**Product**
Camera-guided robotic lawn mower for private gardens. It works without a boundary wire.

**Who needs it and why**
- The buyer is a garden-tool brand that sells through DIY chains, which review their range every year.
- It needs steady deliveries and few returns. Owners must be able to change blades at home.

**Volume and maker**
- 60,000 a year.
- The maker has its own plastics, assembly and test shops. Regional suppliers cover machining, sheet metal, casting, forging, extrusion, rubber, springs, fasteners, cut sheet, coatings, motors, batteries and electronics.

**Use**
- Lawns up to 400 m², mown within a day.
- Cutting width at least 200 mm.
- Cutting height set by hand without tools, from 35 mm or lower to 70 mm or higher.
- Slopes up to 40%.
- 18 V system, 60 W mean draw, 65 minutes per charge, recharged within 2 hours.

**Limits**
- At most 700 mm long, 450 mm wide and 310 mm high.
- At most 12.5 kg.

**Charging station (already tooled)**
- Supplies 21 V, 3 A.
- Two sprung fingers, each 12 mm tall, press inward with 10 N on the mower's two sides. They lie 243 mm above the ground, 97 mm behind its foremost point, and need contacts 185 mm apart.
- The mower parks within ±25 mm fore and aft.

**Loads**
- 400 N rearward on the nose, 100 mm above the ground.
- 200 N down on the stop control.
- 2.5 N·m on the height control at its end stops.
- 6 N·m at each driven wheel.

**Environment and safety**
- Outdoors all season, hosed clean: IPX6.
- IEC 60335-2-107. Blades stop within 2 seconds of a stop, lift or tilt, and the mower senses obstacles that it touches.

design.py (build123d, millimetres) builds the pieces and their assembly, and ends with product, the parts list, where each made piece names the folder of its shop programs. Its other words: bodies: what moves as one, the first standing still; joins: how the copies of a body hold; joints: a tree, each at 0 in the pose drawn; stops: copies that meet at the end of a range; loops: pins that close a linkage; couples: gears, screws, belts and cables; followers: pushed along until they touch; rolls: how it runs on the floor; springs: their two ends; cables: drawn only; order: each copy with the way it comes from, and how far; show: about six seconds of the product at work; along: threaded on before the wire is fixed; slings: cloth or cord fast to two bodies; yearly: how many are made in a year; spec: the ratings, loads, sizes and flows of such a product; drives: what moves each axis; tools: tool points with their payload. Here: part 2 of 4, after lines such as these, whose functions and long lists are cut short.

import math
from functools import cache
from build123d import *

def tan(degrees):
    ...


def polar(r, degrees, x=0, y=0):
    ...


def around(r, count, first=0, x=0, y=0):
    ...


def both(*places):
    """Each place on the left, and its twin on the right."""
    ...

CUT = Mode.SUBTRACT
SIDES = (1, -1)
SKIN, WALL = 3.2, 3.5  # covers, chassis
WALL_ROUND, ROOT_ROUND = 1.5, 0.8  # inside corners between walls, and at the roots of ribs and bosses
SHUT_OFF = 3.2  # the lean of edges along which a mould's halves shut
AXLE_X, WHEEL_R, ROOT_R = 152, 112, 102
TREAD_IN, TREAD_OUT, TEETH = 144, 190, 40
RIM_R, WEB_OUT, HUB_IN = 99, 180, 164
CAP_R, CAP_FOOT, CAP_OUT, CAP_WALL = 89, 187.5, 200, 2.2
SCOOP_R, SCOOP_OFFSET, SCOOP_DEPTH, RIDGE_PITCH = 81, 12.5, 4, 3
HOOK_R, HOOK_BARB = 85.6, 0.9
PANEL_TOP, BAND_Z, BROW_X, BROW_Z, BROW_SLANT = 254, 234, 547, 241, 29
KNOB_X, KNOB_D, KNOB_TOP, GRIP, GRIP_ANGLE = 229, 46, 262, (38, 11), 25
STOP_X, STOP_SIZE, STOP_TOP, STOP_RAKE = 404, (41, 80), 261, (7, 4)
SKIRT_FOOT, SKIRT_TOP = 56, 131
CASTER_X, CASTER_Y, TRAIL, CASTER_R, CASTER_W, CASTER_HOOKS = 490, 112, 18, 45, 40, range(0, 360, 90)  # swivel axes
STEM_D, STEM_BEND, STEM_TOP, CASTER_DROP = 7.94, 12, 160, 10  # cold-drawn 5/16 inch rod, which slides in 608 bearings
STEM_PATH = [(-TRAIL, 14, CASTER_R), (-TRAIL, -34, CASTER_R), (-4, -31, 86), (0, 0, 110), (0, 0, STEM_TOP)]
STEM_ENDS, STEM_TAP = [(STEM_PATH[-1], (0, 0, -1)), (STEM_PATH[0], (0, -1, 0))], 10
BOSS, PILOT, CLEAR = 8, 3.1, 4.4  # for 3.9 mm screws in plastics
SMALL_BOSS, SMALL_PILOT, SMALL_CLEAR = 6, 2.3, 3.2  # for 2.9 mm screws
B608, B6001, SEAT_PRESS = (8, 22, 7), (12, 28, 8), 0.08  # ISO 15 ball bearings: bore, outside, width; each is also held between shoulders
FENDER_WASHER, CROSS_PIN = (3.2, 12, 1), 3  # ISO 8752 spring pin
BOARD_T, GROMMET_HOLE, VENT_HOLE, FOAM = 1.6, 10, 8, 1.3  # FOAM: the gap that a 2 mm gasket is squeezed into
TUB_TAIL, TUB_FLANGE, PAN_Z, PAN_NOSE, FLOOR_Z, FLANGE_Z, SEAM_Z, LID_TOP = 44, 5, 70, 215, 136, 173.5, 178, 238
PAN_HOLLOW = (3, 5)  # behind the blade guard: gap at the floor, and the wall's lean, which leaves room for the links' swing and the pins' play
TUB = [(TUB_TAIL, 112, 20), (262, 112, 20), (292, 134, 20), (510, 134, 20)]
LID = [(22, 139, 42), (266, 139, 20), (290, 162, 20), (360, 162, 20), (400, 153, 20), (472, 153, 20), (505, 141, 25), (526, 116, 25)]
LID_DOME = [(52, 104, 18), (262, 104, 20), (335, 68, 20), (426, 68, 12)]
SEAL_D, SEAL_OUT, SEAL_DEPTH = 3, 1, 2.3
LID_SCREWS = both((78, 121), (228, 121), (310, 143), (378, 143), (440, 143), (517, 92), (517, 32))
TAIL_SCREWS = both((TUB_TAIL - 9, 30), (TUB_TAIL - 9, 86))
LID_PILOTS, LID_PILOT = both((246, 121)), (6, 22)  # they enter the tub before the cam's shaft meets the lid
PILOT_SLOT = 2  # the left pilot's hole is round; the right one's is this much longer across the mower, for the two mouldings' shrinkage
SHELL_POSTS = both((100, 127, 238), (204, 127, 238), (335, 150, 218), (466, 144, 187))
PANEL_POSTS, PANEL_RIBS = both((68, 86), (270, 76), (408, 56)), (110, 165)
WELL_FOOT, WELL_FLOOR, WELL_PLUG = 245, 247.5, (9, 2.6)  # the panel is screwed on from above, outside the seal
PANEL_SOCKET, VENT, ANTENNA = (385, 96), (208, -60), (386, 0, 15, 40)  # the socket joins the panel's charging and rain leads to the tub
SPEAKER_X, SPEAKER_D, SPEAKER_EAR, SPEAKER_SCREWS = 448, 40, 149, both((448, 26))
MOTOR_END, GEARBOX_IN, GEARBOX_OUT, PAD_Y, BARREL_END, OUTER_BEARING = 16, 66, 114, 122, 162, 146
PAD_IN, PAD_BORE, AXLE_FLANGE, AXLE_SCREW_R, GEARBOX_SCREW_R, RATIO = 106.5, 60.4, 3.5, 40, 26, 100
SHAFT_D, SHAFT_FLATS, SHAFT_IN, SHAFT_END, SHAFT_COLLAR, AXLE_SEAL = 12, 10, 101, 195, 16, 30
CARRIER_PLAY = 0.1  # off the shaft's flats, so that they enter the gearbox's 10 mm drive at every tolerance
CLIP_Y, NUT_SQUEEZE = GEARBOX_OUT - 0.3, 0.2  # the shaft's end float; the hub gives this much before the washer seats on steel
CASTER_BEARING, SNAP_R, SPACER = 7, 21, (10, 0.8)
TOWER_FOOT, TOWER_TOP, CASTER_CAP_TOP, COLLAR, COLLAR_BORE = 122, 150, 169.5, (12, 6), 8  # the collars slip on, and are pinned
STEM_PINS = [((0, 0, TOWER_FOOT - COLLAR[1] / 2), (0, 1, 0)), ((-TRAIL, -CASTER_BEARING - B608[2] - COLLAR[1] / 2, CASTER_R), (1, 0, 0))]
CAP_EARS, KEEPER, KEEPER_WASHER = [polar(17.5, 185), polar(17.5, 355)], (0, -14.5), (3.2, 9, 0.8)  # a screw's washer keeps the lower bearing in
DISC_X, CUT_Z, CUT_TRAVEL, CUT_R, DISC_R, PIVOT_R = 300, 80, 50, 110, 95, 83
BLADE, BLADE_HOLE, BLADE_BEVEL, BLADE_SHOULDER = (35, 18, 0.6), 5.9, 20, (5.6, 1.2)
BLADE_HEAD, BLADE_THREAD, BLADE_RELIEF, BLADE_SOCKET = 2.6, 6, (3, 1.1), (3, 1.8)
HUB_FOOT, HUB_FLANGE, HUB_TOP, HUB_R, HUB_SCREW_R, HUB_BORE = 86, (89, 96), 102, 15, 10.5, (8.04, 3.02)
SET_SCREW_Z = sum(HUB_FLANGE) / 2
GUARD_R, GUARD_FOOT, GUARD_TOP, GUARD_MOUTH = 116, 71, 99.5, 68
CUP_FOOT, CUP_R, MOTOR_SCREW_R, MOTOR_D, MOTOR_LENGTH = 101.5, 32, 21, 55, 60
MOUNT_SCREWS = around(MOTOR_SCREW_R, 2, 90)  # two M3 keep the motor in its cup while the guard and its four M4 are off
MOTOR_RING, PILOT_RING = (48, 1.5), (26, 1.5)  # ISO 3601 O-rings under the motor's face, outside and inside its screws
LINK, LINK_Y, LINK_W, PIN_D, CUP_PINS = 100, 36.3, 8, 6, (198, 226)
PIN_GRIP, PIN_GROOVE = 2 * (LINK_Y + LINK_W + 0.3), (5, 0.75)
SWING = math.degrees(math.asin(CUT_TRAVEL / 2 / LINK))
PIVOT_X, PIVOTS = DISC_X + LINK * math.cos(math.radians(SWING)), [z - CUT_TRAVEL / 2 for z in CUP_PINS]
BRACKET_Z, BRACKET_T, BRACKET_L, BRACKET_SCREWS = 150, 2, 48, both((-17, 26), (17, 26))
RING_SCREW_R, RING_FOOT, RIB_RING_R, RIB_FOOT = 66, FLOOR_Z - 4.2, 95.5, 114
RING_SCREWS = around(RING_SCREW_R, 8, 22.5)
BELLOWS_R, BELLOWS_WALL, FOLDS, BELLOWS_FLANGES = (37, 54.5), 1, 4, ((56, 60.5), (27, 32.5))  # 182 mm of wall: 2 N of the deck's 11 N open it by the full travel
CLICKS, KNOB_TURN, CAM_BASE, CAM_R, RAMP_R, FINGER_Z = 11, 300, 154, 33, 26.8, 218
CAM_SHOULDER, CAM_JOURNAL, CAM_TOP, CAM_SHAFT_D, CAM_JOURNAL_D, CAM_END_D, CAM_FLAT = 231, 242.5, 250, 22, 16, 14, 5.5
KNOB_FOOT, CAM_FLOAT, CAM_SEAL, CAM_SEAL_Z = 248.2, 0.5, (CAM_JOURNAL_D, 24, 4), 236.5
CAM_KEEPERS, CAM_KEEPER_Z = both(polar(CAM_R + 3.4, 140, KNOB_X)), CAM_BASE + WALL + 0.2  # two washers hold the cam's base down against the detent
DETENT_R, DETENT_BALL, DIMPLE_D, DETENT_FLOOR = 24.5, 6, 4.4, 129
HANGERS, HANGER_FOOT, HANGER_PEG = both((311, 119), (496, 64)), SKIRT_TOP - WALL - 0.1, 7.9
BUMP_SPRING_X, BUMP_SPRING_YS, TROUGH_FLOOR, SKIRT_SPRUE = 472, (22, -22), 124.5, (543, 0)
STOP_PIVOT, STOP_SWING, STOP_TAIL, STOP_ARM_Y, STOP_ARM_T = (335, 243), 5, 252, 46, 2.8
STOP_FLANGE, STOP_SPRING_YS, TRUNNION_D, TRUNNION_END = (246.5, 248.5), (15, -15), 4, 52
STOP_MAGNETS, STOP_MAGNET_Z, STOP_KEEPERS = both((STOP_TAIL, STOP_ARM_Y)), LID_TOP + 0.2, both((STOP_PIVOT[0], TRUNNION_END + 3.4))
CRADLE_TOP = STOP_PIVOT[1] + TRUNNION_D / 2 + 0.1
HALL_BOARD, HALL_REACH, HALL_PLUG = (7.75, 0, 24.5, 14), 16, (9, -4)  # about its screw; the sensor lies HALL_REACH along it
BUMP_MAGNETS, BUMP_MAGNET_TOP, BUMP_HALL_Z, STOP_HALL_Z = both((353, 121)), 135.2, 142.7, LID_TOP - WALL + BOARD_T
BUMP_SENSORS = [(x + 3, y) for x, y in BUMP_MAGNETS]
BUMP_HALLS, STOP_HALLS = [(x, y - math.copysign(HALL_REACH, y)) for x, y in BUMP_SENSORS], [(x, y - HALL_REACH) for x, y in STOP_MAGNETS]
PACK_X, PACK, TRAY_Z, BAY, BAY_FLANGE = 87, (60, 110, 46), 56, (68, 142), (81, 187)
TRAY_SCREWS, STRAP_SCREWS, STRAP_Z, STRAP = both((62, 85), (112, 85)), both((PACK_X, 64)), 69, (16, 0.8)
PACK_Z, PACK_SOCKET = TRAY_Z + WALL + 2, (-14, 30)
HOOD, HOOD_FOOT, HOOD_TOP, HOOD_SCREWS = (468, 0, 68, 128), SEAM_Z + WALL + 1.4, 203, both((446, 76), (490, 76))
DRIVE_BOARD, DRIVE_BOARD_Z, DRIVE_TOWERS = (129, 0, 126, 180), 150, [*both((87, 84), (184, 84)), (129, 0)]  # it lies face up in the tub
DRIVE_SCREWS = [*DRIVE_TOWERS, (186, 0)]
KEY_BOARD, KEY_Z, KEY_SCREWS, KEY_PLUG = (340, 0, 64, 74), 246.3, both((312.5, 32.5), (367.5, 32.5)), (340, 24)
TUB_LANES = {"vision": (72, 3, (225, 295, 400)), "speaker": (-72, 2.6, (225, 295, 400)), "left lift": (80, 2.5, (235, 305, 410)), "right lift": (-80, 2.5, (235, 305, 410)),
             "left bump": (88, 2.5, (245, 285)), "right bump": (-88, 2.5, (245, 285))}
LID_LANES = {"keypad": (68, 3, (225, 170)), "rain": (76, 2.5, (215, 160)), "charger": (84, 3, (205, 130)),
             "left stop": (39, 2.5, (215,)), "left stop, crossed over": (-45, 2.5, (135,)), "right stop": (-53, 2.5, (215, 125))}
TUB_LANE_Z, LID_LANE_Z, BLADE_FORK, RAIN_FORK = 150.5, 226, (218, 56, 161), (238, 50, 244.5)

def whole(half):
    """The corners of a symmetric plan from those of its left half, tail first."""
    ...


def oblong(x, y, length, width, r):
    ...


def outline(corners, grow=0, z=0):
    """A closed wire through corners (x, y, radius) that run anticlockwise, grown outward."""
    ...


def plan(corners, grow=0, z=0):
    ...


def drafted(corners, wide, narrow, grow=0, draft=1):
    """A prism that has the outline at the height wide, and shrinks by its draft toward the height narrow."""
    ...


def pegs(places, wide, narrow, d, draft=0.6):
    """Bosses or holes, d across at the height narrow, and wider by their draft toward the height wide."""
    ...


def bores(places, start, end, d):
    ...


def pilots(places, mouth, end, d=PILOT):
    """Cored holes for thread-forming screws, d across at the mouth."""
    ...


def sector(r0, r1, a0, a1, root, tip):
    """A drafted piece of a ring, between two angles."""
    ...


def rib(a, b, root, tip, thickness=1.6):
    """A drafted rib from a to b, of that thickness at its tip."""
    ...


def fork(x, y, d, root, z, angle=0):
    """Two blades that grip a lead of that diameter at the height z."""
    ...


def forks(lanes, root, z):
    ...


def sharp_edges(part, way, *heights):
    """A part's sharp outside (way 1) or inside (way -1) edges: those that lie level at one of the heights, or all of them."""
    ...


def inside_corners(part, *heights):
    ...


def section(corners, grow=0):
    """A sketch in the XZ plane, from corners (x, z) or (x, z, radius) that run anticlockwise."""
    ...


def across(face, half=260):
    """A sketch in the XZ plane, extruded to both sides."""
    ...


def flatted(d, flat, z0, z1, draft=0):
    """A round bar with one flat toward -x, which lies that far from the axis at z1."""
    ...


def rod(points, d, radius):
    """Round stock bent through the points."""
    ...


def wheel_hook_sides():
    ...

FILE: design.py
def make_drive_wheel():
    web, lip = WEB_OUT - WALL, CAP_FOOT - WALL
    with BuildPart() as hook:  # holds the hub cap's bead
        extrude(section([(HOOK_R - 2, web + 1), (HOOK_R - 0.25, web + 1), (HOOK_R - 0.1, CAP_FOOT + 2.1), (HOOK_R + HOOK_BARB, CAP_FOOT + 3.1), (HOOK_R + HOOK_BARB - 0.1, CAP_FOOT + 3.5),
                         (HOOK_R - 0.6, CAP_FOOT + 5.5), (HOOK_R - 1.7, CAP_FOOT + 5.5)]), 4, both=True)
        add(wheel_hook_sides(), mode=Mode.INTERSECT)
    with BuildPart() as wheel:
        revolve(Rot(Z=15) * section([(0, HUB_IN), (9.3, HUB_IN), (9.5, web), (90.3, web), (90.45, lip), (RIM_R - 3.8, lip), (RIM_R - 3.2, TREAD_IN), (RIM_R, TREAD_IN), (RIM_R - 0.5, CAP_FOOT),
                                     (87.6, CAP_FOOT), (87.5, WEB_OUT), (0, WEB_OUT)]), Axis.Z)
        add([rib(polar(8.5, a), polar(RIM_R - 2, a), web + 1, HUB_IN + 1, 2) for a in range(15, 360, 30)])
        add([rib(polar(89.5, a), polar(RIM_R - 2, a), lip + 1, web, 2.3) for a in range(15, 360, 30)])
        add(pegs([(0, 0)], web + 1, HUB_IN + 4, 104)[0].cut(*pegs([(0, 0)], HUB_IN, web + 2, 100)))
        with PolarLocations(0, 6):
            add(wheel_hook_sides() & drafted(oblong(HOOK_R + 1, 0, 2.8, 12, 0), web - 1, CAP_FOOT + 1, 0, 0.6), mode=CUT)  # the window under a hook's barb
            add(hook.part)
        add(two_flats(SHAFT_D + 0.1, SHAFT_FLATS + 0.1, HUB_IN - 1, WEB_OUT + 1), mode=CUT)
        with BuildSketch(Plane.XY.offset(CAP_FOOT)):  # pockets that key the tread
            with PolarLocations(93.5, 12):
                Circle(2)
        extrude(amount=-1.5, mode=CUT)
    return wheel.part


def two_flats(d, flats, z0, z1):
    return bores([(0, 0)], z0, z1, d)[0] & Solid.make_box(2 * d, flats, 600, Plane((-d, -flats / 2, -300)))


def make_tyre():
    middle = (TREAD_IN + TREAD_OUT) / 2
    lug = [(ROOT_R - 1, -4.1, 0), (WHEEL_R, -1.3, 1), (WHEEL_R, 1.3, 1), (ROOT_R - 1, 4.1, 0)]
    rows = [drafted(lug, middle, TREAD_OUT - 3, 0, 0.55), Rot(Z=360 / TEETH) * drafted(lug, middle, TREAD_IN + 1.5, 0, 0.55)]
    with BuildPart() as tyre:
        revolve(section([(RIM_R, TREAD_IN), (ROOT_R - 0.3, TREAD_IN), (ROOT_R, middle), (ROOT_R - 0.3, TREAD_OUT - 0.9), (ROOT_R - 1.2, TREAD_OUT), (CAP_R + 0.6, TREAD_OUT), (CAP_R + 0.5, CAP_FOOT), (RIM_R - 0.5, CAP_FOOT)]), Axis.Z)
        with PolarLocations(0, TEETH // 2):
            add(rows)
        add(bores(around(93.5, 12), CAP_FOOT + 1, CAP_FOOT - 1.5, 4))
    return tyre.part


def scoop(depth):
    """One of the hub cap's six ramps, deepest at its straight edge: the room over it, and its plane."""
    face, wires = CAP_OUT - 0.6 - depth, []
    for z, grow in ((face - SCOOP_DEPTH - 0.5, 0.7 * depth - 2), (face + 0.5 + depth, 0.7 * depth + 0.6 + 0.5 * depth)):
        with BuildSketch(Plane.XY.offset(z)) as sector:
            Circle(SCOOP_R + grow)
            corner = Vector(SCOOP_OFFSET * tan(30) - (grow + 2) * tan(30), SCOOP_OFFSET + grow)
            Polygon(corner, corner + Vector(*polar(200, -60)), corner + Vector(200, 0), align=None, mode=Mode.INTERSECT)
            fillet(sector.vertices().sort_by(Axis.X)[-1], 5 + grow)
        wires.append(sector.sketch.wire())
    rise = Vector(*polar(SCOOP_DEPTH / (SCOOP_R * math.sin(math.radians(60))), 30))
    ramp = Plane((SCOOP_OFFSET * tan(30) + 0.6, SCOOP_OFFSET, face), z_dir=(rise.X, rise.Y, 1))
    return Solid.make_loft(wires, ruled=True).split(ramp), ramp


def make_hub_cap():
    face, inside = CAP_OUT - 0.6, CAP_R - 2.4
    hollow, ramp = scoop(0)
    with BuildPart() as ridges:  # on every second ramp
        with BuildSketch(Plane.XY.offset(face - 6)):
            for r in range(SCOOP_R - 3, 24, -RIDGE_PITCH):
                Circle(r)
                Circle(r - RIDGE_PITCH / 2, mode=CUT)
        extrude(amount=5.9)
        add(Pos(Z=-0.1) * hollow, mode=Mode.INTERSECT)
        split(bisect_by=ramp.offset(0.35), keep=Keep.BOTTOM)
    with BuildPart() as room:
        revolve(section([(0, CAP_FOOT - 1), (inside, CAP_FOOT - 1), (inside, CAP_FOOT), (HOOK_R + 0.2, CAP_FOOT + 1.4), (HOOK_R + 0.2, CAP_FOOT + 2.3), (inside + 0.1, CAP_FOOT + 3.2),
                         (inside - 0.1, face - CAP_WALL, 1.5), (0, face - CAP_WALL)]), Axis.Z)
        with PolarLocations(0, 6, 90):
            add(scoop(CAP_WALL)[0], mode=CUT)
    with BuildPart() as cap:
        revolve(section([(0, CAP_FOOT), (CAP_R, CAP_FOOT), (CAP_R - 0.3, CAP_OUT - 3.2), (CAP_R - 3.6, CAP_OUT, 2), (SCOOP_R + 2, CAP_OUT), (SCOOP_R + 0.6, face), (0, face)]), Axis.Z)
        with PolarLocations(0, 6, 90):
            add(hollow, mode=CUT)
        with PolarLocations(0, 3, 30):
            add(ridges.part)
        add(drafted(oblong(CAP_R - 1, 0, 2, 8, 0), CAP_FOOT, CAP_FOOT + 2, 0, 0))  # the land that the gate is cut from, behind the tyre's lip
        add(room.part, mode=CUT)
    return cap.part


# ---- Casters

def caster_shell():
    """Half a caster wheel, with its bearing seat; z runs outward from the wheel's middle."""
    w, seat = CASTER_W / 2, (B608[1] - SEAT_PRESS) / 2
    with BuildPart() as half:
        revolve(section([(seat - 1.7, 0), (seat + 2.6, 0), (seat + 3, w - 2.5), (CASTER_R - 4.6, w - 2.5, 9.2), (CASTER_R - 3.2, 0), (CASTER_R, 0), (CASTER_R - 1.8, w, 12), (15, w), (14.6, w + 0.8),
                         (seat + 0.8, w + 0.8), (seat + 0.4, w - 1), (seat + 0.075, CASTER_BEARING + B608[2]), (seat, CASTER_BEARING), (seat - 1.6, CASTER_BEARING)]), Axis.Z)
        add([rib(polar(seat + 1.5, a), polar(CASTER_R - 2, a), w - 2, 0.5, 1.4) & caster_envelope() for hook in CASTER_HOOKS for a in (hook - 22.5, hook + 22.5)])
    return half.part


def caster_envelope():
    return Solid.revolve(section([(0, 0), (CASTER_R - 1.3, 0), (CASTER_R - 3, CASTER_W / 2 - 1.2, 10.8), (0, CASTER_W / 2 - 1.2)]), 360, Axis.Z)


def make_caster_outer():
    w = CASTER_W / 2
    with BuildPart() as half:
        add(caster_shell())
        for a in CASTER_HOOKS:  # windows, each with a sunk ledge for a hook
            add(Rot(Z=a) * drafted(oblong(SNAP_R + 1.6, 0, 5, 8, 0), w - 2, w - 4.2, 0, 1))
            add([Rot(Z=a) * drafted(oblong(SNAP_R + 0.2, 0, 5.2, 5.6, 0), w + 1, w - 2.2, 0, 1), Rot(Z=a) * drafted(oblong(SNAP_R - 1.1, 0, 2.6, 5.4, 0), w, w - 5, 0, 0)], mode=CUT)
    return half.part


def caster_hook_sides():
    return drafted(oblong(SNAP_R, 0, 12, 8, 0), CASTER_W / 2, -CASTER_W / 2, 0, SHUT_OFF)


def caster_window(foot, grow=0):
    """The room outside a hook, from the wheel's face down to that height; it narrows toward the barb"""
    w = CASTER_W / 2
    outer = [(SNAP_R + 1 + (z + w - 2) * tan(SHUT_OFF), z) for z in (foot, w + 1)]
    return caster_hook_sides() & across(section([(SNAP_R - 0.58 - grow, foot), *outer, (SNAP_R - 0.65 - grow, w + 1)]))


def make_caster_inner():
    w = CASTER_W / 2
    with BuildPart() as half:
        add(caster_shell())
        for a in CASTER_HOOKS:
            add(Rot(Z=a) * caster_window(w - 3), mode=CUT)
            barb = section([(SNAP_R - 1.5, 0.4 - w), (SNAP_R - 0.3, 0.4 - w), (SNAP_R + 0.9, 1.7 - w), (SNAP_R + 0.9, 2.1 - w), (SNAP_R - 0.2, 2.1 - w), (SNAP_R - 0.6, w - 2), (SNAP_R - 2.8, w - 2)])
            add(Rot(Z=a) * (across(barb, 5) & caster_hook_sides()))
    return half.part


def make_caster_stem():
    with BuildPart() as stem:
        add(rod(STEM_PATH, STEM_D, STEM_BEND))
        chamfer([e for e in stem.edges().filter_by(GeomType.CIRCLE) if any((e.arc_center - Vector(at)).length < 0.1 for at, _ in STEM_ENDS)], 0.5)
        for at, way in STEM_ENDS:  # M4
            add([Solid.make_cylinder(2, STEM_TAP, Plane(at, z_dir=way)), Solid.make_cylinder(1.65, STEM_TAP + 1.5, Plane(at, z_dir=way))], mode=CUT)
        add([Solid.make_cylinder(CROSS_PIN / 2, COLLAR[0], Plane(at, z_dir=way).offset(-COLLAR[0] / 2)) for at, way in STEM_PINS], mode=CUT)
    return stem.part


def make_stem_collar():
    d, length = COLLAR
    with BuildPart() as collar:
        revolve(section([(COLLAR_BORE / 2 + 0.3, 0), (d / 2 - 0.4, 0), (d / 2, 0.4), (d / 2, length), (COLLAR_BORE / 2, length), (COLLAR_BORE / 2, 0.3)]), Axis.Z)
        with Locations((0, 0, length / 2)):
            Cylinder(CROSS_PIN / 2, d, rotation=(90, 0, 0), mode=CUT)
    return collar.part


def ring(bore, d, length, z=0):
    """A plain tube or washer that stands on z."""
    with BuildPart() as tube:
        with BuildSketch(Plane.XY.offset(z)):
            Circle(d / 2)
            Circle(bore / 2, mode=CUT)
        extrude(amount=length)
    return tube.part


def make_bearing_spacer():
    d, wall = SPACER
    return ring(d - 2 * wall, d, 2 * CASTER_BEARING)


def make_caster_cap():
    """Shuts a caster's bearings off from the tub, and carries the lift sensor."""
    ears, post = CAP_EARS, [(0, -HALL_REACH)]
    with BuildPart() as cap:
        revolve(section([(9.2, TOWER_TOP), (11.2, TOWER_TOP), (11.25, TOWER_TOP + 1.15), (13.3, TOWER_TOP + 1.15), (13.35, TOWER_TOP), (15, TOWER_TOP), (14.95, TOWER_TOP + 3), (11.2, TOWER_TOP + 3),
                         (10.9, CASTER_CAP_TOP, 1), (0, CASTER_CAP_TOP), (0, CASTER_CAP_TOP - 2), (8.9, CASTER_CAP_TOP - 2)]), Axis.Z)
        add(hall_cheeks(post[0], (0, 0), CASTER_CAP_TOP - 1, CASTER_CAP_TOP + BOARD_T) + pegs(ears, TOWER_TOP, TOWER_TOP + 3, 8) + pegs(post, TOWER_TOP + 1.2, CASTER_CAP_TOP, SMALL_BOSS) + [rib((0, -10), (0, -14), TOWER_TOP + 2, CASTER_CAP_TOP - 1)])
        add(bores(ears, TOWER_TOP - 1, TOWER_TOP + 4, SMALL_CLEAR) + pilots(post, CASTER_CAP_TOP, CASTER_CAP_TOP - 9, SMALL_PILOT) + pilots(post, TOWER_TOP + 1.2, CASTER_CAP_TOP - 11, 2.4), mode=CUT)
    return cap.part


# ---- Tub, lid and battery bay

def axle_place(side, along_axle=0):
    """On the drive axle, with z outward."""
    return Plane((AXLE_X, side * along_axle, WHEEL_R), x_dir=(1, 0, 0), z_dir=(0, side, 0)).location


@cache
def tub_body(depth):
    """The tub as a solid: a deep pan for battery and motors, and a shallow tray over the cutter and the casters."""
    with BuildPart() as body:
        add(drafted(whole(TUB), SEAM_Z + depth, PAN_Z + depth, depth * (tan(1) - 1)))
        add(drafted(oblong(PAN_NOSE + 200, 0, 400, 400, 0), PAN_Z - 1, FLOOR_Z + depth, depth + 1), mode=CUT)
        add(pegs([(DISC_X, 0)], PAN_Z - 1, FLOOR_Z + depth, 2 * (GUARD_R + PAN_HOLLOW[0] + depth), PAN_HOLLOW[1]), mode=CUT)
        fillet(sharp_edges(body.part, 1).filter_by_position(Axis.X, PAN_NOSE - 10, PAN_NOSE + 1).filter_by_position(Axis.Y, -90, 90), 2 * WALL + WALL_ROUND - depth)
        fillet(inside_corners(body.part), WALL_ROUND + depth)
        fillet(sharp_edges(body.part, 1).filter_by_position(Axis.Z, 0, FLANGE_Z), WALL_ROUND)
    return body.part


def hall_cheeks(screw, sensor, root, tip):
    """Two ribs beside a Hall board's far end, which keep it from turning about its screw."""
    way = (Vector(sensor) - Vector(screw)).normalized()
    beside = [Vector(sensor) + Vector(way.Y, -way.X) * side * (HALL_BOARD[3] / 2 + 1) for side in SIDES]
    return [rib(tuple(p - way * 2)[:2], tuple(p + way * 3)[:2], root, tip) for p in beside]


def hall_seat(screw, sensor, root, top):
    return pegs([screw], root, top, SMALL_BOSS) + hall_cheeks(screw, sensor, root, top + math.copysign(BOARD_T, top - root))


def caster_place(side):
    """Under a caster's stem, turned as its cap is: the cap's post points back and inward."""
    return Pos(CASTER_X, side * CASTER_Y) * Rot(Z=45 * side - 90)


def at_casters(*places):
    return [tuple((caster_place(side) * Pos(*p)).position)[:2] for side in SIDES for p in places]


def pilot_seats(wide, narrow, d):
    """Ears or holes for the lid's two pilots: a round one, and a slot that points at it."""
    slot = oblong(*LID_PILOTS[1], d, d + PILOT_SLOT, d / 2 - 0.05)
    return [*pegs(LID_PILOTS[:1], wide, narrow, d), drafted(slot, wide, narrow, abs(wide - narrow) * tan(0.6), 0.6)]


def make_tub():
    floor, casters, cam, detent = FLOOR_Z + WALL, both((CASTER_X, CASTER_Y)), [(KNOB_X, 0)], [(KNOB_X - DETENT_R, 0)]
    ears, bracket = LID_SCREWS + TAIL_SCREWS, [(PIVOT_X + x, y) for x, y in BRACKET_SCREWS]
    caps, keepers, clamp = at_casters(*CAP_EARS), at_casters(KEEPER), [(DISC_X + x, y) for x, y in RING_SCREWS]
    with BuildPart() as pad:  # the screw bosses round a wheel drive's seat
        add(pegs(around(AXLE_SCREW_R, 4, 45), 109.5, PAD_Y, BOSS))
        add([rib(polar(33, a), polar(AXLE_SCREW_R - 3, a), 109.5, PAD_Y - 1, 2.4) for a in range(45, 360, 90)])
    with BuildPart() as tub:
        add([tub_body(0), drafted(whole(TUB), SEAM_Z, FLANGE_Z, TUB_FLANGE)])
        add([axle_place(side) * seat for side in SIDES for seat in pegs([(0, 0)], 109.5, PAD_Y, PAD_BORE + 7.6)])
        fillet(inside_corners(tub.part), WALL_ROUND)
        add([*pegs(ears, SEAM_Z, FLANGE_Z, 10), *pilot_seats(SEAM_Z, FLANGE_Z, 12), *(axle_place(side) * pad.part for side in SIDES)])
        add(tub_body(WALL), mode=CUT)
        add(drafted(whole(TUB), SEAM_Z + 1, SEAM_Z - SEAL_DEPTH, SEAL_OUT + 2).cut(drafted(whole(TUB), SEAM_Z - 3, SEAM_Z + 2, SEAL_OUT - 1.9)), mode=CUT)
        fillet(inside_corners(tub.part, SEAM_Z - SEAL_DEPTH), 0.5)
        # stiffening ribs
        add([rib(*both((x, 107)), PAN_Z + 2, PAN_Z + 13, 2) for x in (133, 160)] + [rib(*both((x, 130)), floor - 1, floor + 8, 2) for x in (380, 422)])
        add([rib((x0, side * y), (x1, side * y), floor - 1, floor + 8, 2) for side in SIDES for x0, x1, y in ((218, 422, 96), (422, 507, 62), (422, CASTER_X - 12, CASTER_Y))])
        add([rib((x, y), (x, 0.89 * y), PAN_Z + 2, FLANGE_Z - 4, 2) for x, y in both((70, 109.5), (104, 109.5))] + [rib((TUB_TAIL + 2.5, y), (TUB_TAIL + 6, y), PAN_Z + 2, FLANGE_Z - 4, 2) for y in range(-75, 76, 30)])
        add([rib(polar(RING_SCREW_R + 10, a, DISC_X), polar(RIB_RING_R, a, DISC_X), FLOOR_Z + 1, RIB_FOOT, 2.2) for a in range(15, 360, 30)]
            + [pegs([(DISC_X, 0)], FLOOR_Z + 1, RIB_FOOT, 2 * RIB_RING_R + 2.4)[0].cut(*pegs([(DISC_X, 0)], RIB_FOOT - 1, FLOOR_Z + 2, 2 * RIB_RING_R - 3))])
        add([rib((polar(RIB_RING_R, a, DISC_X)), (432, polar(RIB_RING_R, a)[1]), FLOOR_Z + 1, RIB_FOOT + 6, 2.2) for a in (-45, -15, 15, 45)] + [rib(*both((432, 74)), FLOOR_Z + 1, RIB_FOOT + 6, 2.2)])
        # the towers that carry load
        add(pegs(casters, FLOOR_Z + 1, TOWER_FOOT, 28) + pegs(cam, floor - 1, CAM_BASE, CAM_SHAFT_D + 5.6) + pegs(DRIVE_TOWERS, PAN_Z + 2, DRIVE_BOARD_Z, 9.6))
        fillet(inside_corners(tub.part, PAN_Z + WALL, FLOOR_Z, floor), ROOT_ROUND)
        add([rib(*at_casters((0, -12), (0, -70))[2 * k:2 * k + 2], floor - 1, floor + 8, 2) for k in (0, 1)]
            + [rib(polar(12, side * a, CASTER_X, side * CASTER_Y), polar(reach, side * a, CASTER_X, side * CASTER_Y), floor - 1, floor + 8, 2.4) for side in SIDES for a, reach in ((0, 17), (45, 18.5), (90, 19))])
        add([rib(a, b, floor - 1, TOWER_TOP - 1, 3.6) for a, b in zip(at_casters(*((0.7 * x, 0.7 * y) for x, y in CAP_EARS)), caps)])
        # standing on the floor
        add(pegs(casters, floor - 1, TOWER_TOP, 28) + pegs(caps, floor - 1, TOWER_TOP, SMALL_BOSS) + pegs(SPEAKER_SCREWS, floor - 1, SPEAKER_EAR, SMALL_BOSS)
            + pegs(bracket, floor - 1, BRACKET_Z, BOSS) + pegs(clamp, floor - 1, floor + 8.5, BOSS - 1) + pegs(HANGERS, floor - 1, floor + 4, BOSS)
            + pegs(detent, floor - 1, CAM_BASE - 0.6, 10.6) + pegs(TRAY_SCREWS, PAN_Z + 2, PAN_Z + 12, BOSS)
            + [Pos(KNOB_X) * sector(15.2, 18.4, 70, 110, floor - 1, CAM_BASE - 1)] + [s for h, m in zip(BUMP_HALLS, BUMP_SENSORS) for s in hall_seat(h, m, floor - 1, BUMP_HALL_Z)])
        add(pegs(DRIVE_SCREWS[-1:], floor - 1, DRIVE_BOARD_Z, SMALL_BOSS) + pegs(CAM_KEEPERS, floor - 1, CAM_KEEPER_Z, SMALL_BOSS))
        add(forks(TUB_LANES, floor - 1, TUB_LANE_Z) + fork(*BLADE_FORK[:2], 5, floor - 1, BLADE_FORK[2]))
        # hanging under it
        add(pegs(keepers, FLOOR_Z + 1, TOWER_FOOT, SMALL_BOSS) + pegs(detent, FLOOR_Z + 1, DETENT_FLOOR - 2.5, 10.6) + pegs(BUMP_HALLS, FLOOR_Z + 1, SKIRT_TOP + 1.5, SMALL_BOSS)
            + pegs(HANGERS, FLOOR_Z + 1, SKIRT_TOP + 0.4, 22) + [rib((BUMP_SPRING_X - 1.5, y - 4.5), (BUMP_SPRING_X - 1.5, y + 4.5), FLOOR_Z + 1, TROUGH_FLOOR + 1, 2.8) for y in BUMP_SPRING_YS])
        add(pegs(HANGERS, SKIRT_TOP, FLOOR_Z, 18) + pegs(DRIVE_TOWERS, PAN_Z - 1, DRIVE_BOARD_Z - 12, 5.4) + pegs(CAM_KEEPERS, FLOOR_Z - 1, CAM_KEEPER_Z - 12, 2.8), mode=CUT)
        add(pegs(HANGERS, FLOOR_Z + 1, HANGER_FOOT, HANGER_PEG))
        # seats and openings
        add([axle_place(side) * hole for side in SIDES for hole in pegs([(0, 0)], PAD_Y + 1, PAD_IN, PAD_BORE - 0.2) + pilots(around(AXLE_SCREW_R, 4, 45), PAD_Y, 111.3)], mode=CUT)
        add(bores(casters, TOWER_FOOT, TOWER_FOOT + B608[2], B608[1] - SEAT_PRESS) + bores(casters, TOWER_TOP, TOWER_TOP - B608[2], B608[1] - SEAT_PRESS) + pegs(casters, TOWER_TOP - 1, TOWER_FOOT + 1, 19.4), mode=CUT)
        add(pegs(cam, CAM_BASE + 1, floor, CAM_SHAFT_D + 0.2) + pegs(cam, CAM_BASE, CAM_BASE - ROOT_ROUND, CAM_SHAFT_D + 0.2, 45) + pegs(detent, CAM_BASE, DETENT_FLOOR, DETENT_BALL + 0.1) + bores([((DISC_X + PIVOT_X - LINK) / 2, 0)], FLOOR_Z - 1, floor + 1, 2 * CUP_R + 9)
            + [drafted(oblong(PACK_X, 0, *BAY, 6), PAN_Z - 1, PAN_Z + WALL + 0.5, 0, 0)] + bores([(SPEAKER_X, 0), *around(9, 6, 0, SPEAKER_X)], FLOOR_Z - 1, floor + 1, 4) + bores(ears, FLANGE_Z - 1, SEAM_Z + 1, CLEAR), mode=CUT)
        add(pilot_seats(SEAM_Z + 1, FLANGE_Z - 1, LID_PILOT[0] + 0.3) + pilots(DRIVE_SCREWS, DRIVE_BOARD_Z, DRIVE_BOARD_Z - 9, SMALL_PILOT) + pilots(CAM_KEEPERS, CAM_KEEPER_Z, CAM_KEEPER_Z - 10, SMALL_PILOT), mode=CUT)
        add(pilots(caps, TOWER_TOP, floor, SMALL_PILOT) + pilots(keepers, TOWER_FOOT, TOWER_FOOT + 10, SMALL_PILOT) + pilots(SPEAKER_SCREWS, SPEAKER_EAR, floor, SMALL_PILOT) + pilots(BUMP_HALLS, BUMP_HALL_Z, BUMP_HALL_Z - 8.6, SMALL_PILOT)
            + pilots(bracket, BRACKET_Z, floor - 1.4)
            + pilots(clamp, FLOOR_Z, floor + 6.8) + pilots(HANGERS, HANGER_FOOT, floor + 2) + pilots(TRAY_SCREWS, PAN_Z, PAN_Z + 10), mode=CUT)
    return tub.part


def make_lid_seal():
    path = outline(whole(TUB), SEAL_OUT, SEAM_Z - SEAL_DEPTH + SEAL_D / 2)
    with BuildPart() as seal:
        with BuildSketch(Plane(path @ 0, z_dir=path % 0)):
            Circle(SEAL_D / 2)
        sweep(path=path)
    return seal.part


def lid_dome(depth):
    dome = drafted(whole(LID_DOME), SEAM_Z + 1 - depth, LID_TOP - depth, -depth, 2)
    return dome.fillet(5 - depth, dome.edges().group_by(Axis.Z)[-1])


def lid_room():
    """The hollow under the lid; at the nose the apron's round corner is let in for the tub's flange and ears."""
    with BuildPart() as room:
        add(drafted(whole(LID), SEAM_Z - 12, SEAM_Z, -SKIN))
        fillet(room.edges().group_by(Axis.Z)[-1], WALL_ROUND)
        add(lid_dome(WALL))
        fillet(inside_corners(room.part, SEAM_Z), WALL_ROUND + WALL)
        add([drafted(whole(TUB), FLANGE_Z, SEAM_Z, TUB_FLANGE + 0.3, 0.6), *pegs(LID_SCREWS[-4:], FLANGE_Z, SEAM_Z, 10.6)])
    return room.part


def stop_seats():
    """On the lid: the cradles of the stop button's trunnions, and two ribs that its flange lands on."""
    (x, z), r = STOP_PIVOT, TRUNNION_D / 2 + 0.08
    inner, outer = STOP_ARM_Y + STOP_ARM_T / 2 + 0.4, TRUNNION_END + 1.5
    slot = across(section([(x - r, z - r, r - 0.05), (x + r, z - r, r - 0.05), (x + r + 0.05, CRADLE_TOP + 1), (x - r - 0.05, CRADLE_TOP + 1)]), TRUNNION_END + 0.3)
    cradles = [drafted(oblong(x, side * (inner + outer) / 2, TRUNNION_D + 4.6, outer - inner, 0), LID_TOP - 1, CRADLE_TOP, 0, 0.6).cut(slot) for side in SIDES]
    flange = Plane((x, 0, z), x_dir=(1, 0, 0), z_dir=(0, 0, 1)).location * Rot(Y=STOP_SWING) * Pos(Z=STOP_FLANGE[0] - z)
    return cradles + [rib((STOP_X - 20, y), (STOP_X + 17, y), LID_TOP - 1, STOP_FLANGE[0], 2.2).split(Plane(flange), Keep.BOTTOM) for _, y in both((0, STOP_SIZE[1] / 2 + 0.5))]

def make_lid():
    deck, ceiling, knob, seal_top = SEAM_Z + WALL, LID_TOP - WALL, [(KNOB_X, 0)], CAM_SEAL_Z + CAM_SEAL[2] + 0.6
    screws, springs = LID_SCREWS + TAIL_SCREWS, [(STOP_X, y) for y in STOP_SPRING_YS]
    with BuildPart() as lid:
        add(drafted(whole(LID), SEAM_Z - 11, deck))
        fillet(lid.edges().group_by(Axis.Z)[-1], 1.5)
        add(lid_dome(0))
        fillet(inside_corners(lid.part, deck), WALL_ROUND)
        add([post for x, y, z in SHELL_POSTS for post in pegs([(x, y)], deck - 1, z, 13.6, 1)])
        add([rib((x, math.copysign(100, y)), (x, y - math.copysign(5.5, y)), deck - 1, z - 8, 2) for x, y, z in SHELL_POSTS[:4]])
        add([rib((x, y), (x, math.copysign(reach, y)), deck - 1, deck + 20, 2.2) for x, y, reach in both((128, 100, 132), (176, 100, 132), (292, 86, 150), (356, 64, 150), (410, 64, 142))])
        fillet(inside_corners(lid.part, deck), ROOT_ROUND)
        add(lid_room(), mode=CUT)
        add([room for x, y, z in SHELL_POSTS for room in pegs([(x, y)], SEAM_Z - 1, z - 2.5, 8.8, 1)], mode=CUT)
        add(drafted(oblong(*KEY_BOARD, 3), LID_TOP - 1, PANEL_TOP - SKIN - FOAM, 4.2).cut(drafted(oblong(*KEY_BOARD, 3), PANEL_TOP, LID_TOP - 2, 1.6)))  # the keypad's well
        add([rib(*both((x, 100)), ceiling + 1, ceiling - 6, 2) for x in (98, 152, 196)])
        fillet(inside_corners(lid.part, ceiling, LID_TOP), ROOT_ROUND)
        add(pegs(screws, deck - 1, deck + 8.3, BOSS) + pegs(HOOD_SCREWS, deck - 1, HOOD_FOOT, BOSS) + pegs(KEY_SCREWS, LID_TOP - 1, KEY_Z, SMALL_BOSS) + pegs(springs, LID_TOP - 1, LID_TOP + 6, 6.2)
            + pegs(knob, LID_TOP - 1, seal_top, CAM_SEAL[1] + 5) + pegs(PANEL_POSTS, LID_TOP - 1, WELL_FOOT, BOSS) + pegs(STOP_HALLS, LID_TOP - 1, LID_TOP + 8, SMALL_BOSS)
            + pegs(STOP_KEEPERS, LID_TOP - 1, CRADLE_TOP, SMALL_BOSS) + stop_seats())
        add(pegs(HOOD_SCREWS, SEAM_Z + 1, HOOD_FOOT - 12.5, BOSS) + pegs(PANEL_POSTS, ceiling + 1, ceiling - 3, BOSS) + pegs(knob, ceiling + 1, CAM_SHOULDER + CAM_FLOAT, CAM_SEAL[1])
            + forks(LID_LANES, ceiling + 1, LID_LANE_Z))
        add(pegs(LID_PILOTS, SEAM_Z + 1, FLANGE_Z, LID_PILOT[0]) + pegs(LID_PILOTS, FLANGE_Z, SEAM_Z - LID_PILOT[1], LID_PILOT[0] - 1.9, 3))
        add(pilots(screws, SEAM_Z, deck + 6.6) + pilots(HOOD_SCREWS, HOOD_FOOT, HOOD_FOOT - 10.8) + pilots(KEY_SCREWS, KEY_Z, KEY_Z - 9, SMALL_PILOT) + pilots(PANEL_POSTS, WELL_FOOT, ceiling - 1)
            + pilots(STOP_HALLS, STOP_HALL_Z, LID_TOP + 6.6, SMALL_PILOT) + pilots(STOP_KEEPERS, CRADLE_TOP, CRADLE_TOP - 8, SMALL_PILOT), mode=CUT)
        add(pegs(springs, ceiling - 1, LID_TOP + 4, 2.6) + pegs(LID_PILOTS, deck + 1, deck - 13, 2.6)
            + [drafted(oblong(x, y, 5, 4, 1), ceiling - 1, LID_TOP + 1) for x, y in both((STOP_PIVOT[0], TRUNNION_END - 1.3))], mode=CUT)  # cored against sink marks
        add([drafted(oblong(x, y + HALL_BOARD[0], HALL_BOARD[3], HALL_BOARD[2], 2), ceiling - 1, STOP_HALL_Z, 0.3) for x, y in STOP_HALLS], mode=CUT)
        add(bores([PANEL_SOCKET], SEAM_Z - 1, deck + 1, 12.2) + bores([VENT], ceiling - 1, LID_TOP + 1, VENT_HOLE) + bores([KEY_PLUG], ceiling - 1, LID_TOP + 1, 16)
            + [hole for x, y, z in SHELL_POSTS for hole in bores([(x, y)], z - 4, z + 1, CLEAR)] + [drafted(oblong(*HOOD, 10), SEAM_Z - 1, deck + 1, -5, 0)], mode=CUT)
        add(pegs(knob, CAM_SHOULDER, CAM_SEAL_Z + 1, CAM_JOURNAL_D + 0.4) + pegs(knob, CAM_SHOULDER, CAM_SHOULDER + 2.5, CAM_JOURNAL_D + 0.4, 30)
            + bores(knob, seal_top, CAM_SEAL_Z, CAM_SEAL[1]) + pegs(knob, seal_top, seal_top - 0.6, CAM_SEAL[1], 30), mode=CUT)
    return lid.part


def gasket(corners, inner, outer, z):
    """A frame of 2 mm foam, drawn free: it is squeezed by 30 to 35%."""
    with BuildPart() as frame:
        extrude(plan(corners, outer, z), 2)
        extrude(plan(corners, inner, z), 2, mode=CUT)
    return frame.part


def make_battery_gasket():
    with BuildPart() as frame:  # 2 mm foam, which the cover's spacers locate and let squeeze by a third
        extrude(plan(oblong(PACK_X, 0, *BAY_FLANGE, 8), -0.9, PAN_Z - 2), 2)
        extrude(plan(oblong(PACK_X, 0, *BAY, 6), 0.5, PAN_Z - 2), 2, mode=CUT)
        add(bores(TRAY_SCREWS, PAN_Z - 2, PAN_Z, BOSS + 0.2), mode=CUT)
    return frame.part


def make_hood_gasket():
    return gasket(oblong(*HOOD, 10), -2, 5, SEAM_Z + WALL)


def make_keypad_gasket():
    return gasket(oblong(*KEY_BOARD, 3), 1, 5, PANEL_TOP - SKIN - 2)


def make_speaker_gasket():
    with BuildPart() as washer:  # 2 mm foam, squeezed by a third
        add(ring(SPEAKER_D - 8, SPEAKER_D + 2, 2))
    return washer.part


def make_battery_cover():
    bay, rim = oblong(PACK_X, 0, *BAY, 6), PAN_Z - FOAM
    with BuildPart() as cover:
        add(drafted(bay, rim, TRAY_Z, 3.2))
        fillet(cover.edges().group_by(Axis.Z)[0], 2)
        add(drafted(oblong(PACK_X, 0, *BAY_FLANGE, 8), rim, rim - WALL))
        add(drafted(bay, rim + 1, TRAY_Z + WALL, 0.2), mode=CUT)
        fillet(inside_corners(cover.part), WALL_ROUND)
        add(pegs(TRAY_SCREWS, rim - 1, PAN_Z, BOSS) + pegs(STRAP_SCREWS, TRAY_Z + 2, STRAP_Z, SMALL_BOSS + 1))
        add([rib((PACK_X + x, y), (PACK_X + x, math.copysign(BAY[1] / 2 + 1, y)), TRAY_Z + 2, rim - 0.5, 2) for x, y in both((-18, PACK[1] / 2 + 0.3), (18, PACK[1] / 2 + 0.3))])
        add([rib((PACK_X + s * (PACK[0] / 2 + 0.3), y), (PACK_X + s * (BAY[0] / 2 + 1), y), TRAY_Z + 2, rim - 0.5, 2) for s in SIDES for y in (-35, 35)])
        add(bores(TRAY_SCREWS, TRAY_Z, PAN_Z + 1, CLEAR) + pilots(STRAP_SCREWS, STRAP_Z, TRAY_Z + WALL, SMALL_PILOT), mode=CUT)
    return cover.part


def make_battery_pad():
    with BuildPart() as pad:  # 3 mm foam, squeezed to 2 by the strap
        extrude(plan(oblong(PACK_X, 0, *PACK[:2], 3), 0, TRAY_Z + WALL), 3)
    return pad.part


def make_battery_strap():
    (width, t), leg, top = STRAP, PACK[1] / 2 + 1.2, PACK_Z + PACK[2]
    foot = STRAP_SCREWS[0][1] + 5
    under = [(-foot, STRAP_Z, 0), (-leg, STRAP_Z, 2 * t), (-leg, top, t), (leg, top, t), (leg, STRAP_Z, 2 * t), (foot, STRAP_Z, 0)]
    over = [(foot, STRAP_Z + t, 0), (leg + t, STRAP_Z + t, t), (leg + t, top + t, 2 * t), (-leg - t, top + t, 2 * t), (-leg - t, STRAP_Z + t, t), (-foot, STRAP_Z + t, 0)]
    with BuildPart() as strap:
        extrude(Plane.YZ * plan(under + over), width / 2, both=True)
        add(bores([(0, y) for _, y in STRAP_SCREWS], STRAP_Z - 1, STRAP_Z + 2, SMALL_CLEAR), mode=CUT)
    return strap.part


# ---- Wheel drives

def make_axle_housing():
    seat, top, spigot = (B6001[1] - SEAT_PRESS) / 2, PAD_Y + AXLE_FLANGE, PAD_BORE / 2 - 0.2
    ears, posts = around(AXLE_SCREW_R, 4, 45), around(GEARBOX_SCREW_R, 4)
    with BuildPart() as housing:
        revolve(section([(seat + 0.4, GEARBOX_OUT), (seat + 2.9, GEARBOX_OUT), (seat + 3, PAD_Y, 1.3), (spigot - 2.5, PAD_Y, 1.3), (spigot - 2.4, GEARBOX_OUT), (spigot - 0.5, GEARBOX_OUT), (spigot - 0.08, GEARBOX_OUT + 0.6), (spigot, PAD_Y),
                         (30.6, PAD_Y), (30.65, PAD_Y + 1.55), (33.35, PAD_Y + 1.55), (33.4, PAD_Y), (35.5, PAD_Y), (35.45, top), (seat + 3.3, top, 1.3), (seat + 2.9, BARREL_END), (AXLE_SEAL / 2 + 0.5, BARREL_END),
                         (AXLE_SEAL / 2 + 0.06, BARREL_END - 0.8), (AXLE_SEAL / 2 - 0.06, BARREL_END - 7), (seat + 0.4, BARREL_END - 7), (seat, OUTER_BEARING + B6001[2] - 1), (seat, OUTER_BEARING),
                         (seat - 1.05, OUTER_BEARING), (seat - 1.5, GEARBOX_OUT + B6001[2]), (seat, GEARBOX_OUT + B6001[2]), (seat, GEARBOX_OUT + 0.4)]), Axis.Z)
        add(pegs(ears, PAD_Y, top, 12) + pegs(posts, PAD_Y + 1, GEARBOX_OUT, SMALL_BOSS))
        gusset = across(section([(seat + 1.5, top - 1), (33, top - 1), (32.9, top + 2), (seat + 1.5, BARREL_END - 6)]), 2) & rib((10, 0), (40, 0), top - 1, BARREL_END, 1.6)
        with PolarLocations(0, 8, 22.5):
            add(gusset)
        fillet([e for e in inside_corners(housing.part).filter_by_position(Axis.Z, top - 0.1, BARREL_END) if math.hypot((e @ 0.5).X, (e @ 0.5).Y) > seat + 2], ROOT_ROUND)  # the gussets' roots
        add(bores(ears, PAD_Y - 1, top + 1, CLEAR) + pilots(posts, GEARBOX_OUT, GEARBOX_OUT + 9.8, SMALL_PILOT), mode=CUT)
    return housing.part


def shaft_profile():
    """Half the wheel shaft, from its inner end: E-clip groove, bearing seats, seal collar with a 20 degree lead-in for the lip, wheel seat, relief and M10 thread."""
    r, collar, relief = SHAFT_D / 2, OUTER_BEARING + B6001[2], WEB_OUT - NUT_SQUEEZE
    return [(r - 0.8, SHAFT_IN), (r, SHAFT_IN + 0.8), (r, CLIP_Y - 1.15), (4.5, CLIP_Y - 1.15), (4.5, CLIP_Y), (r, CLIP_Y), (r, collar), (SHAFT_COLLAR / 2 - 1, collar),
            (SHAFT_COLLAR / 2, collar + 2.75), (SHAFT_COLLAR / 2, HUB_IN - 1), (SHAFT_COLLAR / 2 - 0.5, HUB_IN), (r, HUB_IN), (r, relief), (3.9, relief), (3.9, relief + 3), (5, relief + 3), (5, SHAFT_END - 1), (4, SHAFT_END)]


SHAFT_FLAT_SPANS = [(SHAFT_IN, GEARBOX_OUT - 3.5, SHAFT_FLATS - CARRIER_PLAY), (HUB_IN, WEB_OUT - NUT_SQUEEZE, SHAFT_FLATS)]  # from, to, across the flats


def make_wheel_shaft():
    with BuildPart() as shaft:
        revolve(section([(0, SHAFT_IN), *shaft_profile(), (0, SHAFT_END)]), Axis.Z)
        for z0, z1, flats in SHAFT_FLAT_SPANS:
            with Locations(*[(0, side * (flats / 2 + 2), (z0 + z1) / 2) for side in SIDES]):
                Box(SHAFT_D, 4, z1 - z0, mode=CUT)
    return shaft.part


# ---- Cutting deck; its pieces stand about the disc's axis

def cup_room(grow=0):
    return pegs([(0, 0)], 260, CUP_FOOT + WALL - grow, 2 * (CUP_R - WALL + grow), 0.55)[0]


def cup_notch(grow=0):
    """The way out for the blade motor's lead."""
    return Rot(Z=135) * drafted(oblong(CUP_R, 0, 16, 12, 0), 260, CUP_PINS[1] - 22 - grow, grow + 1)


def make_motor_cup():
    top, reach = CUP_PINS[1], LINK_Y - 0.3
    lug = pegs([(0, 0)], CUP_R - 8, reach, PIN_D + 6.4, 1)[0]
    with BuildPart() as cup:
        add(pegs([(0, 0)], top, CUP_FOOT, 2 * CUP_R, 0.55) + pegs([(0, 0)], CUP_FOOT + 1, HUB_FLANGE[1] + 1, 2 * HUB_R))
        add([Plane((0, 0, z), z_dir=(0, side, 0)) * lug for z in CUP_PINS for side in SIDES])
        with BuildSketch(Plane.YZ.offset(1 - CUP_R)):  # the finger that rests on the height cam
            with Locations((0, FINGER_Z + 2.5)):
                SlotOverall(9, 4, rotation=90)
        extrude(amount=KNOB_X + RAMP_R - DISC_X + CUP_R - 7)
        add([cup_room(), cup_notch(), *(ring(bore - 0.4, bore + 3.8, 2, CUP_FOOT + WALL - 1.15) for bore, _ in (MOTOR_RING, PILOT_RING))], mode=CUT)
        add([Solid.make_cylinder(PIN_D / 2 + 0.05, 100, Plane((0, -50, z), z_dir=(0, 1, 0))) for z in CUP_PINS], mode=CUT)
        add(bores([(0, 0)], 90, HUB_TOP + 0.2, 22) + bores([(0, 0)], 90, CUP_FOOT + WALL + 1, 20.2) + bores(around(MOTOR_SCREW_R, 4, 45), CUP_FOOT - 1, CUP_FOOT + WALL + 1, 4.5), mode=CUT)
        add(bores(MOUNT_SCREWS, CUP_FOOT - 1, CUP_FOOT + WALL + 1, 3.4), mode=CUT)
    return cup.part


def make_deck_link():
    """Two arms and the web between them; x runs from the cup's pin to the bracket's."""
    eye = PIN_D + 6.4
    with BuildPart() as arm:  # z runs along the pins
        add(drafted(oblong(LINK / 2, 0, LINK + eye, eye, eye / 2 - 0.05), 0, LINK_W))
        add(drafted(oblong(LINK / 2, 0, LINK - eye, eye - 4.6, 2), LINK_W + 1, 2.6), mode=CUT)
        extrude(Plane.YZ * plan([(-eye, eye * tan(0.6)), (-eye, -1), (eye, -1), (eye, eye * tan(0.6)), (0, 0)]), 2 * LINK, both=True, mode=CUT)
        add(pegs([(0, 0), (LINK, 0)], LINK_W, 0, PIN_D + 0.2, 0.5), mode=CUT)
    with BuildPart() as link:
        add([Plane((0, side * LINK_Y, 0), x_dir=(1, 0, 0), z_dir=(0, side, 0)) * arm.part for side in SIDES])
        with Locations((0.61 * LINK, 0, 0)):
            Box(0.34 * LINK, 2 * LINK_Y + 2, WALL)
        add([rib((x, -LINK_Y - 1), (x, LINK_Y + 1), 0, z, 2.2) for x in (0.47 * LINK, 0.75 * LINK) for z in (4.5, -4.5)])
    return link.part


def bracket_cheek():
    """A cheek of the deck bracket: (x, height) of its upper corners."""
    half = [(BRACKET_L / 2, BRACKET_Z + 9, 0), (13, BRACKET_Z + 18, 4), (8, PIVOTS[1] + 8, 6)]
    return half + [(-x, z, r) for x, z, r in half[::-1]]


def make_deck_bracket():
    y, t, top = LINK_Y - 0.3, BRACKET_T, PIVOTS[1] + 10
    with BuildPart() as bracket:
        channel = [(-y, top), (-y, BRACKET_Z, 2 * t), (y, BRACKET_Z, 2 * t), (y, top), (y - t, top), (y - t, BRACKET_Z + t, t), (t - y, BRACKET_Z + t, t), (t - y, top)]
        extrude(Plane.YZ * plan(channel), BRACKET_L / 2, both=True)
        add(across(section([(-BRACKET_L / 2, 100), (BRACKET_L / 2, 100), *bracket_cheek()])), mode=Mode.INTERSECT)
        add([Solid.make_cylinder(PIN_D / 2 + 0.075, 100, Plane((0, -50, z), z_dir=(0, 1, 0))) for z in PIVOTS] + bores(BRACKET_SCREWS, BRACKET_Z - 1, BRACKET_Z + 3, CLEAR), mode=CUT)
    return bracket.part


def pin_profile():
    r = PIN_D / 2
    return [(0, -2), (4.2, -2), (4.5, -1.7), (4.5, 0), (r, 0), (r, PIN_GRIP + 2.6), (r - 0.5, PIN_GRIP + 3.1), (0, PIN_GRIP + 3.1)]


def make_link_pin():
    with BuildPart() as pin:
        revolve(section(pin_profile()), Axis.Z)
        add(ring(PIN_GROOVE[0], 8, PIN_GROOVE[1], PIN_GRIP), mode=CUT)  # groove for a DIN 6799 clip
    return pin.part


def ramp_height(angle):
    """Of the cam's ramp; the knob brings the negative angles under the cup's finger."""
    rise = CUT_TRAVEL / math.radians(KNOB_TURN)
    drop = CUT_TRAVEL / 2 - LINK * math.sin(math.radians(SWING * (1 + 2 * angle / KNOB_TURN)))
    return FINGER_Z - 2 * math.hypot(1, rise / (RAMP_R - 1.3)) - 0.01 - drop


def make_height_cam():
    top, r, j, wires = CAM_BASE + WALL, CAM_SHAFT_D / 2, CAM_JOURNAL_D / 2, []
    for angle in range(-KNOB_TURN - 12, 13, 12):
        z = ramp_height(angle)
        spread, lean = 1.3 + (z - top) * tan(0.75), 1.1 * (angle + 0.8 * KNOB_TURN) / (0.8 * KNOB_TURN)
        wires.append(Rot(Z=angle) * Wire.make_polygon([(RAMP_R - spread, lean, top - 1), (RAMP_R + spread, lean, top - 1), (RAMP_R + 1.3, 0, z), (RAMP_R - 1.3, 0, z)]))
    with BuildPart() as cam:
        revolve(section([(r - 2.4, CAM_BASE - 8), (r - 0.1, CAM_BASE - 8), (r, CAM_BASE, ROOT_ROUND), (CAM_R, CAM_BASE), (CAM_R - 0.1, top), (r, top), (r - 0.75, CAM_SHOULDER), (j + 0.1, CAM_SHOULDER), (j, CAM_JOURNAL - 1.7),
                         (j - 0.6, CAM_JOURNAL), (0, CAM_JOURNAL), (0, CAM_JOURNAL - 2.5), (j - 2.7, CAM_JOURNAL - 2.5, 1.2), (j - 2.55, CAM_SHOULDER - 2.6), (r - 3.25, CAM_SHOULDER - 2.6, 1.2)]), Axis.Z)
        add([Solid.make_loft(wires), Rot(Z=GRIP_ANGLE) * flatted(CAM_END_D, CAM_FLAT, CAM_JOURNAL - 1, CAM_TOP, 0.7), sector(15.2, 18.4, 110, 130, CAM_BASE + 1, CAM_BASE - 5)])
        fillet(inside_corners(cam.part, top), 1.2)
        add(pegs([polar(0.7, GRIP_ANGLE)], CAM_TOP + 1, CAM_JOURNAL, 7.4) + bores([polar(DETENT_R, 180 - k * KNOB_TURN / (CLICKS - 1)) for k in range(CLICKS)], CAM_BASE, CAM_BASE + 1.5, DIMPLE_D), mode=CUT)
    return cam.part


def bellows_face(out):
    """Corners (r, z, radius) of the bellows' folds, from the tub's floor down, that far from the middle of the wall toward the wet side."""
    top, foot, corners = FLOOR_Z - 1 - BELLOWS_WALL / 2, CUP_FOOT - BELLOWS_WALL / 2, []
    pitch = (top - foot) / (2 * FOLDS)
    for k in range(2 * FOLDS):
        r, grow = BELLOWS_R[k % 2] + out, out if k % 2 else -out
        corners += [(r, top - k * pitch + grow, pitch / 2 + grow - 0.1), (r, top - (k + 1) * pitch - grow, pitch / 2 + grow - 0.1)]
    return corners


def make_bellows():
    """Flat, thin flanks joined by half rounds: they bend open, and the rubber is hardly stretched."""
    (top_in, top_out), (foot_in, foot_out) = BELLOWS_FLANGES
    with BuildPart() as bellows:
        revolve(section([(top_out, FLOOR_Z), (top_in, FLOOR_Z), (top_in, FLOOR_Z - 1), *bellows_face(-BELLOWS_WALL / 2), (foot_in, CUP_FOOT), (foot_in, CUP_FOOT - 2.4), (foot_out, CUP_FOOT - 2.4),
                         (foot_out, CUP_FOOT - BELLOWS_WALL), *bellows_face(BELLOWS_WALL / 2)[::-1], (top_out, FLOOR_Z - 1 - BELLOWS_WALL)]), Axis.Z)
    return bellows.part


def make_bellows_ring():
    inner, outer = BELLOWS_FLANGES[0]
    with BuildPart() as clamp:
        revolve(section([(inner, RING_FOOT), (outer + 4.1, RING_FOOT), (outer + 4.2, FLOOR_Z), (outer + 0.7, FLOOR_Z), (outer + 0.6, FLOOR_Z - 1.6), (inner + 0.05, FLOOR_Z - 1.6)]), Axis.Z)
        add(pegs(RING_SCREWS, FLOOR_Z, RING_FOOT, 8.4))
        add(bores(RING_SCREWS, RING_FOOT - 1, FLOOR_Z + 1, CLEAR), mode=CUT)
    return clamp.part


def guard_mouth(grow=0):
    """In front the guard's rim ends above the blades, so that the grass reaches them standing."""
    return across(section([(GUARD_MOUTH - 1, GUARD_FOOT - 1), (GUARD_R + 40, GUARD_FOOT - 1), (GUARD_R + 40, CUT_Z + 3), (GUARD_MOUTH + 12, CUT_Z + 3)], grow))


def make_blade_guard():
    t = 2.5
    with BuildPart() as guard:
        revolve(section([(HUB_R + 0.3, GUARD_TOP - t), (99, GUARD_TOP - t, 6), (GUARD_R - t - 0.4, 86.8, 4), (GUARD_R - t, GUARD_FOOT), (GUARD_R, GUARD_FOOT), (GUARD_R - 0.4, 88, 6.5), (99.8, GUARD_TOP, 8.5),
                         (26.3, GUARD_TOP), (26.2, CUP_FOOT), (HUB_R + 0.2, CUP_FOOT)]), Axis.Z)
        add([rib(polar(59, a), polar(95, a), GUARD_TOP - 1, GUARD_TOP + 5) for a in range(15, 360, 30)] + [pegs([(0, 0)], GUARD_TOP - 1, GUARD_TOP + 5, 120)[0].cut(*pegs([(0, 0)], GUARD_TOP + 6, GUARD_TOP - 2, 116))])
        add([guard_mouth(), *bores(around(MOTOR_SCREW_R, 4, 45), 90, CUP_FOOT + 1, 4.5), *bores(MOUNT_SCREWS, 90, CUP_FOOT + 1, 6.5)], mode=CUT)
    return guard.part


def hub_profile():
    return [(5.5, HUB_FOOT), (6, HUB_FOOT + 0.5), (6, HUB_FLANGE[0]), (HUB_R - 0.4, HUB_FLANGE[0]), (HUB_R, HUB_FLANGE[0] + 0.4), (HUB_R, HUB_FLANGE[1] - 0.4), (HUB_R - 0.4, HUB_FLANGE[1]), (6, HUB_FLANGE[1]), (6, HUB_TOP - 0.8), (5.6, HUB_TOP)]


def make_disc_hub():
    with BuildPart() as hub:
        revolve(section([(0, HUB_FOOT), *hub_profile(), (0, HUB_TOP)]), Axis.Z)
        add([flatted(*HUB_BORE, HUB_FOOT, HUB_TOP), *bores(around(HUB_SCREW_R, 3), *HUB_FLANGE, 4)], mode=CUT)  # the motor's 8 mm shaft with a flat; M4
        add(Solid.make_cylinder(2, HUB_R, Plane((0, 0, SET_SCREW_Z), z_dir=(-1, 0, 0))), mode=CUT)  # M4 set screw
    return hub.part


def make_cutting_disc():
    low, high, pivots = CUT_Z + BLADE_SHOULDER[1], HUB_FLANGE[0], around(PIVOT_R, 3, 60)
    with BuildPart() as disc:
        revolve(section([(6.1, high - WALL), (26, high - WALL, 10), (50, low, 13), (DISC_R, low), (DISC_R - 0.1, low + 6), (DISC_R - 2.4, low + 6), (DISC_R - 2.5, low + WALL), (50.3, low + WALL, 10), (26.3, high, 13), (6.1, high)]), Axis.Z)
        add(pegs(pivots, low + 1, low + 8.6, 10) + [rib(polar(42, a), polar(end, a), low + 2.9, low + 6.5, 1.8) for a, end in zip(range(0, 360, 60), (DISC_R - 1.5, PIVOT_R - 4) * 3)])
        add(bores(pivots, low, low + 7, 5) + bores(around(HUB_SCREW_R, 3), low, high + 1, 4.4), mode=CUT)
    return disc.part


def blade_corners():
    """About the pivot, with x outward: the outer corners reach the cutting circle."""
    length, width, _ = BLADE
    return oblong(math.sqrt(CUT_R ** 2 - width ** 2 / 4) - PIVOT_R - length / 2, 0, length, width, 0.5)


def make_blade():
    _, width, t = BLADE
    with BuildPart() as blade:
        extrude(plan(blade_corners()), t)
        for side in SIDES:  # both long edges cut
            extrude(Plane.YZ * plan([(side * width / 2, 0), (side * width / 2, t), (side * (width / 2 - t / tan(BLADE_BEVEL)), t)][::side]), 40, both=True, mode=CUT)
        add(bores([(0, 0)], 0, t, BLADE_HOLE), mode=CUT)
    return blade.part


def blade_screw_profile(thread=2):
    (d, length), (neck, relief), blank = BLADE_SHOULDER, BLADE_RELIEF, 1.77
    shank = [(neck / 2, length), (neck / 2, length + relief), (thread, length + relief), (thread, length + BLADE_THREAD)] if thread else [(blank, length), (blank, length + BLADE_THREAD)]
    return [(0, -BLADE_HEAD), (3.6, -BLADE_HEAD), (4.4, 1 - BLADE_HEAD), (4.4, 0), (d / 2, 0), (d / 2, length), *shank, (0, length + BLADE_THREAD)]


def make_blade_screw():
    with BuildPart() as screw:  # M4; the blade swings on its shoulder, which seats on the brass insert
        revolve(section(blade_screw_profile()), Axis.Z)
        with BuildSketch(Plane.XY.offset(-BLADE_HEAD)):
            RegularPolygon(BLADE_SOCKET[0] / 2, 6, major_radius=False)
        extrude(amount=BLADE_SOCKET[1], mode=CUT)
    return screw.part
